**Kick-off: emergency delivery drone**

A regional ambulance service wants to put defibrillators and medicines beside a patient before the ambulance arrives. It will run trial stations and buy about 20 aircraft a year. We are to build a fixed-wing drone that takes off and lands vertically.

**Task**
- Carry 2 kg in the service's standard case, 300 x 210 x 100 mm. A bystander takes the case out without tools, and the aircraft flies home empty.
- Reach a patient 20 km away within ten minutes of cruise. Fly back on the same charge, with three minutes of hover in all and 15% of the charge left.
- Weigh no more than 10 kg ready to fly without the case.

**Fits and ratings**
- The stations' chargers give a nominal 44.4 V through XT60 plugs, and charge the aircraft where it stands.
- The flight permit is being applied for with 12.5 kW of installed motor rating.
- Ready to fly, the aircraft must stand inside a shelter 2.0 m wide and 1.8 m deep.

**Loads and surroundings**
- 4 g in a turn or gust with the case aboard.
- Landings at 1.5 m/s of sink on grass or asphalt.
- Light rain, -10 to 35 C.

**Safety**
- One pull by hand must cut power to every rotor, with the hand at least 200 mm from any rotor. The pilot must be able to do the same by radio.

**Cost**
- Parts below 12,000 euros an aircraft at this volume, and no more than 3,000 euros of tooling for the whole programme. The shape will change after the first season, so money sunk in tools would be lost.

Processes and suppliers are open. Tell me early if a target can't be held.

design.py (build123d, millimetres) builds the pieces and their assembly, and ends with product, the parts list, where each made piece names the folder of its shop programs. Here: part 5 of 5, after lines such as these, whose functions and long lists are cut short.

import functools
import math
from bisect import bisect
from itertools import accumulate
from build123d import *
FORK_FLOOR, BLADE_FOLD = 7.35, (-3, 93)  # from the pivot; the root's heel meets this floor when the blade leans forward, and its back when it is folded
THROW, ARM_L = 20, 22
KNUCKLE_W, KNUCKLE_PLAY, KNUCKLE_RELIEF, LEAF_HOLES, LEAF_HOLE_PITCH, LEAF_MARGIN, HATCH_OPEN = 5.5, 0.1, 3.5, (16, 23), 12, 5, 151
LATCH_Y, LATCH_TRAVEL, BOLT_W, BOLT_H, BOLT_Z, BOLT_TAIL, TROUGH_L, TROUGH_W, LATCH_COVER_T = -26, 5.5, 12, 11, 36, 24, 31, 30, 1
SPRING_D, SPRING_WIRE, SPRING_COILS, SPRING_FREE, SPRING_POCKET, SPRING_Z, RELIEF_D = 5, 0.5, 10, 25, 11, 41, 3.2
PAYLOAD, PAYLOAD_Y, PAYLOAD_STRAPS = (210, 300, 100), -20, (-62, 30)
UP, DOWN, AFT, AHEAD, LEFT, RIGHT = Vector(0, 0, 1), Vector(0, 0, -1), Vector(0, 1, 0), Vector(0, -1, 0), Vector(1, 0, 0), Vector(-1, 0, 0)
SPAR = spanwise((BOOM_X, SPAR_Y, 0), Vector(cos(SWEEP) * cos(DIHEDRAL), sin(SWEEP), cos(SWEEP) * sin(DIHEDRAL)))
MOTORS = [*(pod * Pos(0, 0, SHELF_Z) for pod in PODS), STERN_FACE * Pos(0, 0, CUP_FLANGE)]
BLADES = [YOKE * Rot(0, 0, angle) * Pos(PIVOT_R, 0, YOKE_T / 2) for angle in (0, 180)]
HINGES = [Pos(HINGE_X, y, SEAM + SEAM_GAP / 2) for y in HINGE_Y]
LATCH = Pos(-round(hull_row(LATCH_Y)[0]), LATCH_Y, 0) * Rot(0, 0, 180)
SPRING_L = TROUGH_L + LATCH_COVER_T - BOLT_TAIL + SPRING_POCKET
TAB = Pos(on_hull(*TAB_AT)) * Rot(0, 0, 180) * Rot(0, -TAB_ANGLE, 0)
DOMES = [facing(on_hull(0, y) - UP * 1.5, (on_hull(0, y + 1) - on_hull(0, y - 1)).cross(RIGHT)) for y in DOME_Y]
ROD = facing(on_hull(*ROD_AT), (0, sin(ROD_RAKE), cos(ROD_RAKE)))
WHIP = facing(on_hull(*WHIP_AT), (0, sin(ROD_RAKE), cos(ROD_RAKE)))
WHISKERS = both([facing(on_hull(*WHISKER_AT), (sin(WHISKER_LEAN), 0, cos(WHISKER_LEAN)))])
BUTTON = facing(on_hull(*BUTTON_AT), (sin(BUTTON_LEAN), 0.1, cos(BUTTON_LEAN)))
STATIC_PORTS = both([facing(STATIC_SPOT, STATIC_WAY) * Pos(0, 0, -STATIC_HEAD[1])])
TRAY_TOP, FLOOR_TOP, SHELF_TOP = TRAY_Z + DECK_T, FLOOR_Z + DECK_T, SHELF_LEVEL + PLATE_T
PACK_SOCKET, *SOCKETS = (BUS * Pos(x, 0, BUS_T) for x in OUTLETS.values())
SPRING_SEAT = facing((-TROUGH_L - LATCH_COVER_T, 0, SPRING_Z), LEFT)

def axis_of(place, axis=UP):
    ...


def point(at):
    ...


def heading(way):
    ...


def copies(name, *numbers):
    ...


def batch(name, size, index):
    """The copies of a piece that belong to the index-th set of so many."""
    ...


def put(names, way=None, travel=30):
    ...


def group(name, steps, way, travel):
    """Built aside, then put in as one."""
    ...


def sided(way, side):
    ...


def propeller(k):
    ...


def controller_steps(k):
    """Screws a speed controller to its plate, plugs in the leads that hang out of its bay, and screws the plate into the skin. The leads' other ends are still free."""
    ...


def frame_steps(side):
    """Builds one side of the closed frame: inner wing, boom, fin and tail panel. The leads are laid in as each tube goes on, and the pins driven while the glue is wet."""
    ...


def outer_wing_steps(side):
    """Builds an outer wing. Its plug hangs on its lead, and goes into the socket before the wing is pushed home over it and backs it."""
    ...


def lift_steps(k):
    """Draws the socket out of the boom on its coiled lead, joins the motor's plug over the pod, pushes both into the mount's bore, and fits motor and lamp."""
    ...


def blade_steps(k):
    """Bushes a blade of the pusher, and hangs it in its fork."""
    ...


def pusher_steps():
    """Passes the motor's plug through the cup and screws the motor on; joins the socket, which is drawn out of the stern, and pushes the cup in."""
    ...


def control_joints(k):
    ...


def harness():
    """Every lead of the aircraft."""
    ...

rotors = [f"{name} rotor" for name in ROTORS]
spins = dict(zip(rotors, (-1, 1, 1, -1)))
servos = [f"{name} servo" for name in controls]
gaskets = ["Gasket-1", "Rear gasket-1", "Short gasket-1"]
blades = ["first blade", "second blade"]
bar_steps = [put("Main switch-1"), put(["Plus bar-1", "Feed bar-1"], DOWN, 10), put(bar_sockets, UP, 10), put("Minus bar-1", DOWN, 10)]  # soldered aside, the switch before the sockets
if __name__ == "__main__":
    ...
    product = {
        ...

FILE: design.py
        "joints": [
            *({"name": name, "type": "hinge", "on": "frame", "moves": name, "at": point(motor.position), "axis": heading(axis_of(motor))} for name, motor in zip([*rotors, "pusher"], MOTORS)),
            *({"name": name, "type": "hinge", "on": "pusher", "moves": name, "at": point(blade.position), "axis": heading(axis_of(blade, AHEAD)), "range": list(BLADE_FOLD),
               "holds_by": [f"Blade washer-{2 * k + 1}", f"Pusher blade-{k + 1}"]} for k, (name, blade) in enumerate(zip(blades, BLADES))),
            *(joint for k in range(4) for joint in control_joints(k)[0]),
            {"name": "latch", "type": "slide", "on": "frame", "moves": "latch", "at": point(LATCH.position + UP * SPRING_Z), "axis": heading(LEFT), "range": [0, LATCH_TRAVEL]},
            {"name": "hatch", "type": "hinge", "on": "frame", "moves": "hatch", "at": point(HINGES[0].position), "axis": heading(AFT), "range": [0, HATCH_OPEN],
             "after": {"latch": LATCH_TRAVEL}, "holds_by": "hand"},
        ],
        "loops": [control_joints(k)[1] for k in range(4)],
        "stops": [{"joint": "latch", "at": 0, "between": ["Latch bolt-1", "Hull centre-1"]}, {"joint": "latch", "at": LATCH_TRAVEL, "between": ["Latch bolt-1", "Latch cover-1"]},
                  {"joint": "hatch", "at": 0, "between": ["Hatch-1", "Gasket-1"]}, {"joint": "hatch", "at": HATCH_OPEN, "between": ["Hatch-1", "Left inner wing-1"]},
                  *({"joint": name, "at": end, "between": [f"Pusher blade-{k + 1}", "Yoke-1"]} for k, name in enumerate(blades) for end in BLADE_FOLD)],
        "springs": [{"copy": "Latch spring-1", "from": ["frame", point((LATCH * SPRING_SEAT).position)], "to": ["latch", point((LATCH * SPRING_SEAT * Pos(0, 0, SPRING_L)).position)]}],

        # The pusher takes its peak torque only in the transition, for 10 s at most; then its controller holds it to 32 A, which is under the rated torque, and always to 9,500 rpm.
        #   The cruise of 145 km/h meets 22 N of drag, and takes 9,400 rpm, 1.15 N m, 31 A and 36 V of back-EMF: 1.3 kW from the pack, or 360 Wh for 40 km
        "drives": [*({"joint": name, "by": [f"Motor stator-{k + 1}", f"Motor bell-{k + 1}"], "rated": 1.2, "peak": 2.1, "speed": 57000}
                     for k, name in enumerate([*rotors, "pusher"])),
                   *({"joint": name, "by": [f"Servo case-{k + 1}", f"Servo arm-{k + 1}"], "rated": 0.4, "peak": 1, "speed": 400} for k, name in enumerate(servos))],
        "tools": [{"on": "Payload floor-1", "at": point((0, PAYLOAD_Y, FLOOR_TOP)), "payload_kg": 2}],
        "balances": True,  # it flies; its balance point lies at the rotors' middle and 5 % of the mean chord ahead of the neutral point, and it trims within 2 degrees of flap
        # Rails: 44.4 V from the battery by 8 AWG and a QS8 plug to the feed bar, and through the main switch to the plus bar. The switch conducts only while
        #   the arming plug is in and the radio's stop contact is shut: the plug's ring, or the pilot's stop button from afar, cuts every drive.
        #   Each speed controller limits its motor to 57 A, which is 2.1 N m, and after 10 s to 32 A. It is fed by an XT90 plug, a pair of 12 AWG and an XT60 plug.
        #   Hover takes 45 A and a transition 102 A; all five at their limit take 285 A, which pack, plug and switch bear for 10 s. After that the flight controller holds the sum to 150 A.
        #   The power board hangs on the feed bar by a 10 A fuse, ahead of the switch. It gives 7.4 V 5 A to each side's two servos and tip lamp (4.7 A stalled),
        #   5 V 3 A to the flight controller (1.3 A with its sensors), 5 V 3 A to the modem (1.2 A with its camera) and the controller's second input, and 12 V 0.4 A to the four pod lamps.
        #   Each voltage leaves it by a plug series of its own: XT30 for 7.4 V, JST XH for 5 V, JST PH for 12 V; the divider's plug has three poles.
        #   The pack is charged in place, through its own protection, from the capped socket in the right flank, whose leads end in the link socket inside.
        #   It lifts out once its three plugs are drawn: QS8, link plug and monitor. Nothing is soldered to a live lead.
        # Motors: each has its own speed controller, three 12 AWG phase leads with MT60 plugs, and a signal lead from the flight controller. They have no encoder, and are braked electrically.
        # Servos: the flight controller's two servo rails; tail servos by their own leads, ailerons and tip lamps by a loom and the five-pole wing plug.
        # Sensors and buttons, at 5 V on the flight controller's ports: satellite receiver (two domes), radio (rod), ADS-B (whip), modem (two whiskers and the landing camera),
        #   air sensor (hoses to the pitot tube and, by the tee, to both static ports), the pack's monitor (cell voltages, temperature and charge), the main switch's current and voltage,
        #   the power board's divider of the pack's voltage, rangefinder, the hatch's reed switch, and the safety button, which blocks all outputs.
        "cables": harness(),
        "order": [
            put("Hull centre-1"), put("Spar brace-1", UP, 100), *(put(f"Inner spar-{side + 1}", sided(SPAR.z_dir, side), 170) for side in (0, 1)),
            put(copies("Longeron", 1, 2), AHEAD, 420), put("Hull nose-1", AHEAD, 110), put("Hull rear-1", AFT, 40), put("Tail cone-1", AFT, 20),
            put([*batch("Cover insert", 4, 0), *batch("Hinge insert", 4, 0), "Reed switch-1", "Rangefinder-1", "Landing camera-1"], UP, 20), put("Pitot tube-1", AHEAD, 20),
            put("Satellite antenna-2", axis_of(DOMES[1]), 20), put(["Charge socket-1", "Arming socket-1"], RIGHT, 30), put("Link socket-1", UP),
            *(put(f"Static port-{k + 1}", axis_of(seat), 25) for k, seat in enumerate(STATIC_PORTS)),
            *frame_steps(0), *frame_steps(1), put(["Nose foot-1", *copies("Tail foot", 1, 2)], DOWN, 10),
            *(step for k in range(5) for step in controller_steps(k)), *(step for k in range(4) for step in lift_steps(k)), *pusher_steps(),
            *group("battery tray", [put("Battery tray-1"), put(["Bus block-1", "Air sensor-1", "Modem-1", "Board fuse-1", *copies("End stop", 5, 6)], UP),
                                    put([*copies("Block screw", 1, 2), *batch("Stop screw", 4, 2)], DOWN, 10), *group("bus bars", bar_steps, UP, 30), put(batch("Bar screw", 6, 0), UP, 10),
                                    put("Bus cover-1", UP), put(copies("Bus cover screw", 1, 2), UP, 12)], UP, 100),
            put(batch("Tray screw", 4, 0), UP, 15),
            *group("payload floor", [put("Payload floor-1"), put([*batch("Chock", 4, 0), *batch("End stop", 4, 0)], UP, 10), put(batch("Stop screw", 8, 0), DOWN, 10)], UP, 100),
            put(batch("Floor screw", 6, 0), UP, 15),
            *group("avionics", [put("Avionics shelf-1"), put(batch("Standoff", 4, 0), DOWN, 12), put("Power board-1", UP, 10), put(batch("Board screw", 4, 0), UP, 10),
                                put([*batch("Damper", 4, 0), "Satellite receiver-1", "Radio-1", "Hose tee-1"], UP), put("Flight controller-1", UP)], UP, 100),
            put(batch("Shelf screw", 4, 0), UP, 15), put(batch("Power plug", len(SOCKETS), 0), UP, 15),
            put("Latch bolt-1", LEFT, 45), put("Latch spring-1", LEFT, 25), put("Latch cover-1", UP), put(copies("Latch screw", 1, 2), UP, 15),
            put(copies("Hull leaf", 1, 2), UP, 10), put(batch("Hinge screw", 4, 0), UP, 10), put(gaskets, UP, 20), put(copies("Hinge seal", 1, 2), UP, 20),
            *outer_wing_steps(0), *outer_wing_steps(1),
            put(["Battery-1", "Defibrillator-1"], UP, 110), {"put": [*copies("Battery strap", 1, 2), *copies("Payload strap", 1, 2)], "in_place": "threaded"},
            put(["Pack plug-1", "Link plug-1"], UP, 15),
            {"group": "nose cover", "steps": [put("Nose cover-1"), put("Nose seal-1", UP, 10), *(put(f"Whisker antenna-{k + 1}", axis_of(place), 20) for k, place in enumerate(WHISKERS))]},
            {"put": ["@nose cover"], "path": [[8 * v for v in heading(AFT)], [100 * v for v in heading(UP)]]},
            {"group": "deck cover", "steps": [put("Deck cover-1"), put("Deck seal-1", UP, 10), put("Cone seal-1", AFT, 10),
                                              *(put(name, axis_of(place), 20) for name, place in
                                                {"Satellite antenna-1": DOMES[0], "Rod antenna-1": ROD, "Whip antenna-1": WHIP, "Safety button-1": BUTTON}.items())]},
            {"put": ["@deck cover"], "path": [[8 * v for v in heading(AHEAD)], [100 * v for v in heading(UP)]]},
            put(batch("Cover screw", 4, 0), UP, 12),
            {"group": "hatch", "steps": [put("Hatch-1"), put([*batch("Hinge insert", 4, 1), "Hatch magnet-1"], DOWN, 10), put(copies("Hatch leaf", 1, 2), DOWN, 10),
                                         put(batch("Hinge screw", 4, 1), DOWN, 10), put("Pull tab-1", axis_of(TAB, LEFT))]},
            {**put("@hatch", UP, 100), "aside": {"Latch bolt-1": [LATCH_TRAVEL, 0, 0]}}, put(copies("Hinge pin", 1, 2), AHEAD, 25),
            *group("yoke", [put("Yoke-1"), *blade_steps(0), *blade_steps(1)], AFT, 30), put("Stud washer-1", AFT, 20), put("Stud nut-1", AFT, 20), put("Spinner-1", AFT, 20), put("Spinner screw-1", AFT, 15),
            put([propeller(k) for k in range(4)], UP, 15), put(batch("Prop washer", 4, 0), UP, 10), put(batch("Prop screw", 8, 0), UP, 20), put(["Charge cap-1", "Arming plug-1"], RIGHT, 20),
        ],
        "show": [
            {"move": {"latch": LATCH_TRAVEL}, "seconds": 0.2}, {"move": {"hatch": 110}, "seconds": 0.8}, {"move": {"hatch": 0}, "seconds": 0.7}, {"move": {"latch": 0}, "seconds": 0.2},
            {"light": True, "seconds": 0.2},
            *({"move": {**{name: 1080 * turn * way for name, way in spins.items()}, "pusher": -push, **dict(zip(servos, throws))}, "seconds": 1, "steady": True}
              for turn, push, throws in ((1, 0, (0, 0, 0, 0)), (2, 720, (THROW, -THROW, -THROW, -THROW)), (3, 2160, (-THROW, THROW, THROW, THROW)), (3, 3600, (0, 0, 0, 0)))),
            {"move": dict.fromkeys(blades, 80), "seconds": 0.5},
        ],
        "carries": [{"on": ["Payload floor-1"], "newtons": 4 * 2 * 9.81}, {"on": ["Battery tray-1"], "newtons": 4 * 2.6 * 9.81}],  # payload and pack in a 4 g turn
        "spec": {"grams": 10000, "size": [1800, None, None], "volts": 44.4, "watts": 5 * 2500},
    }
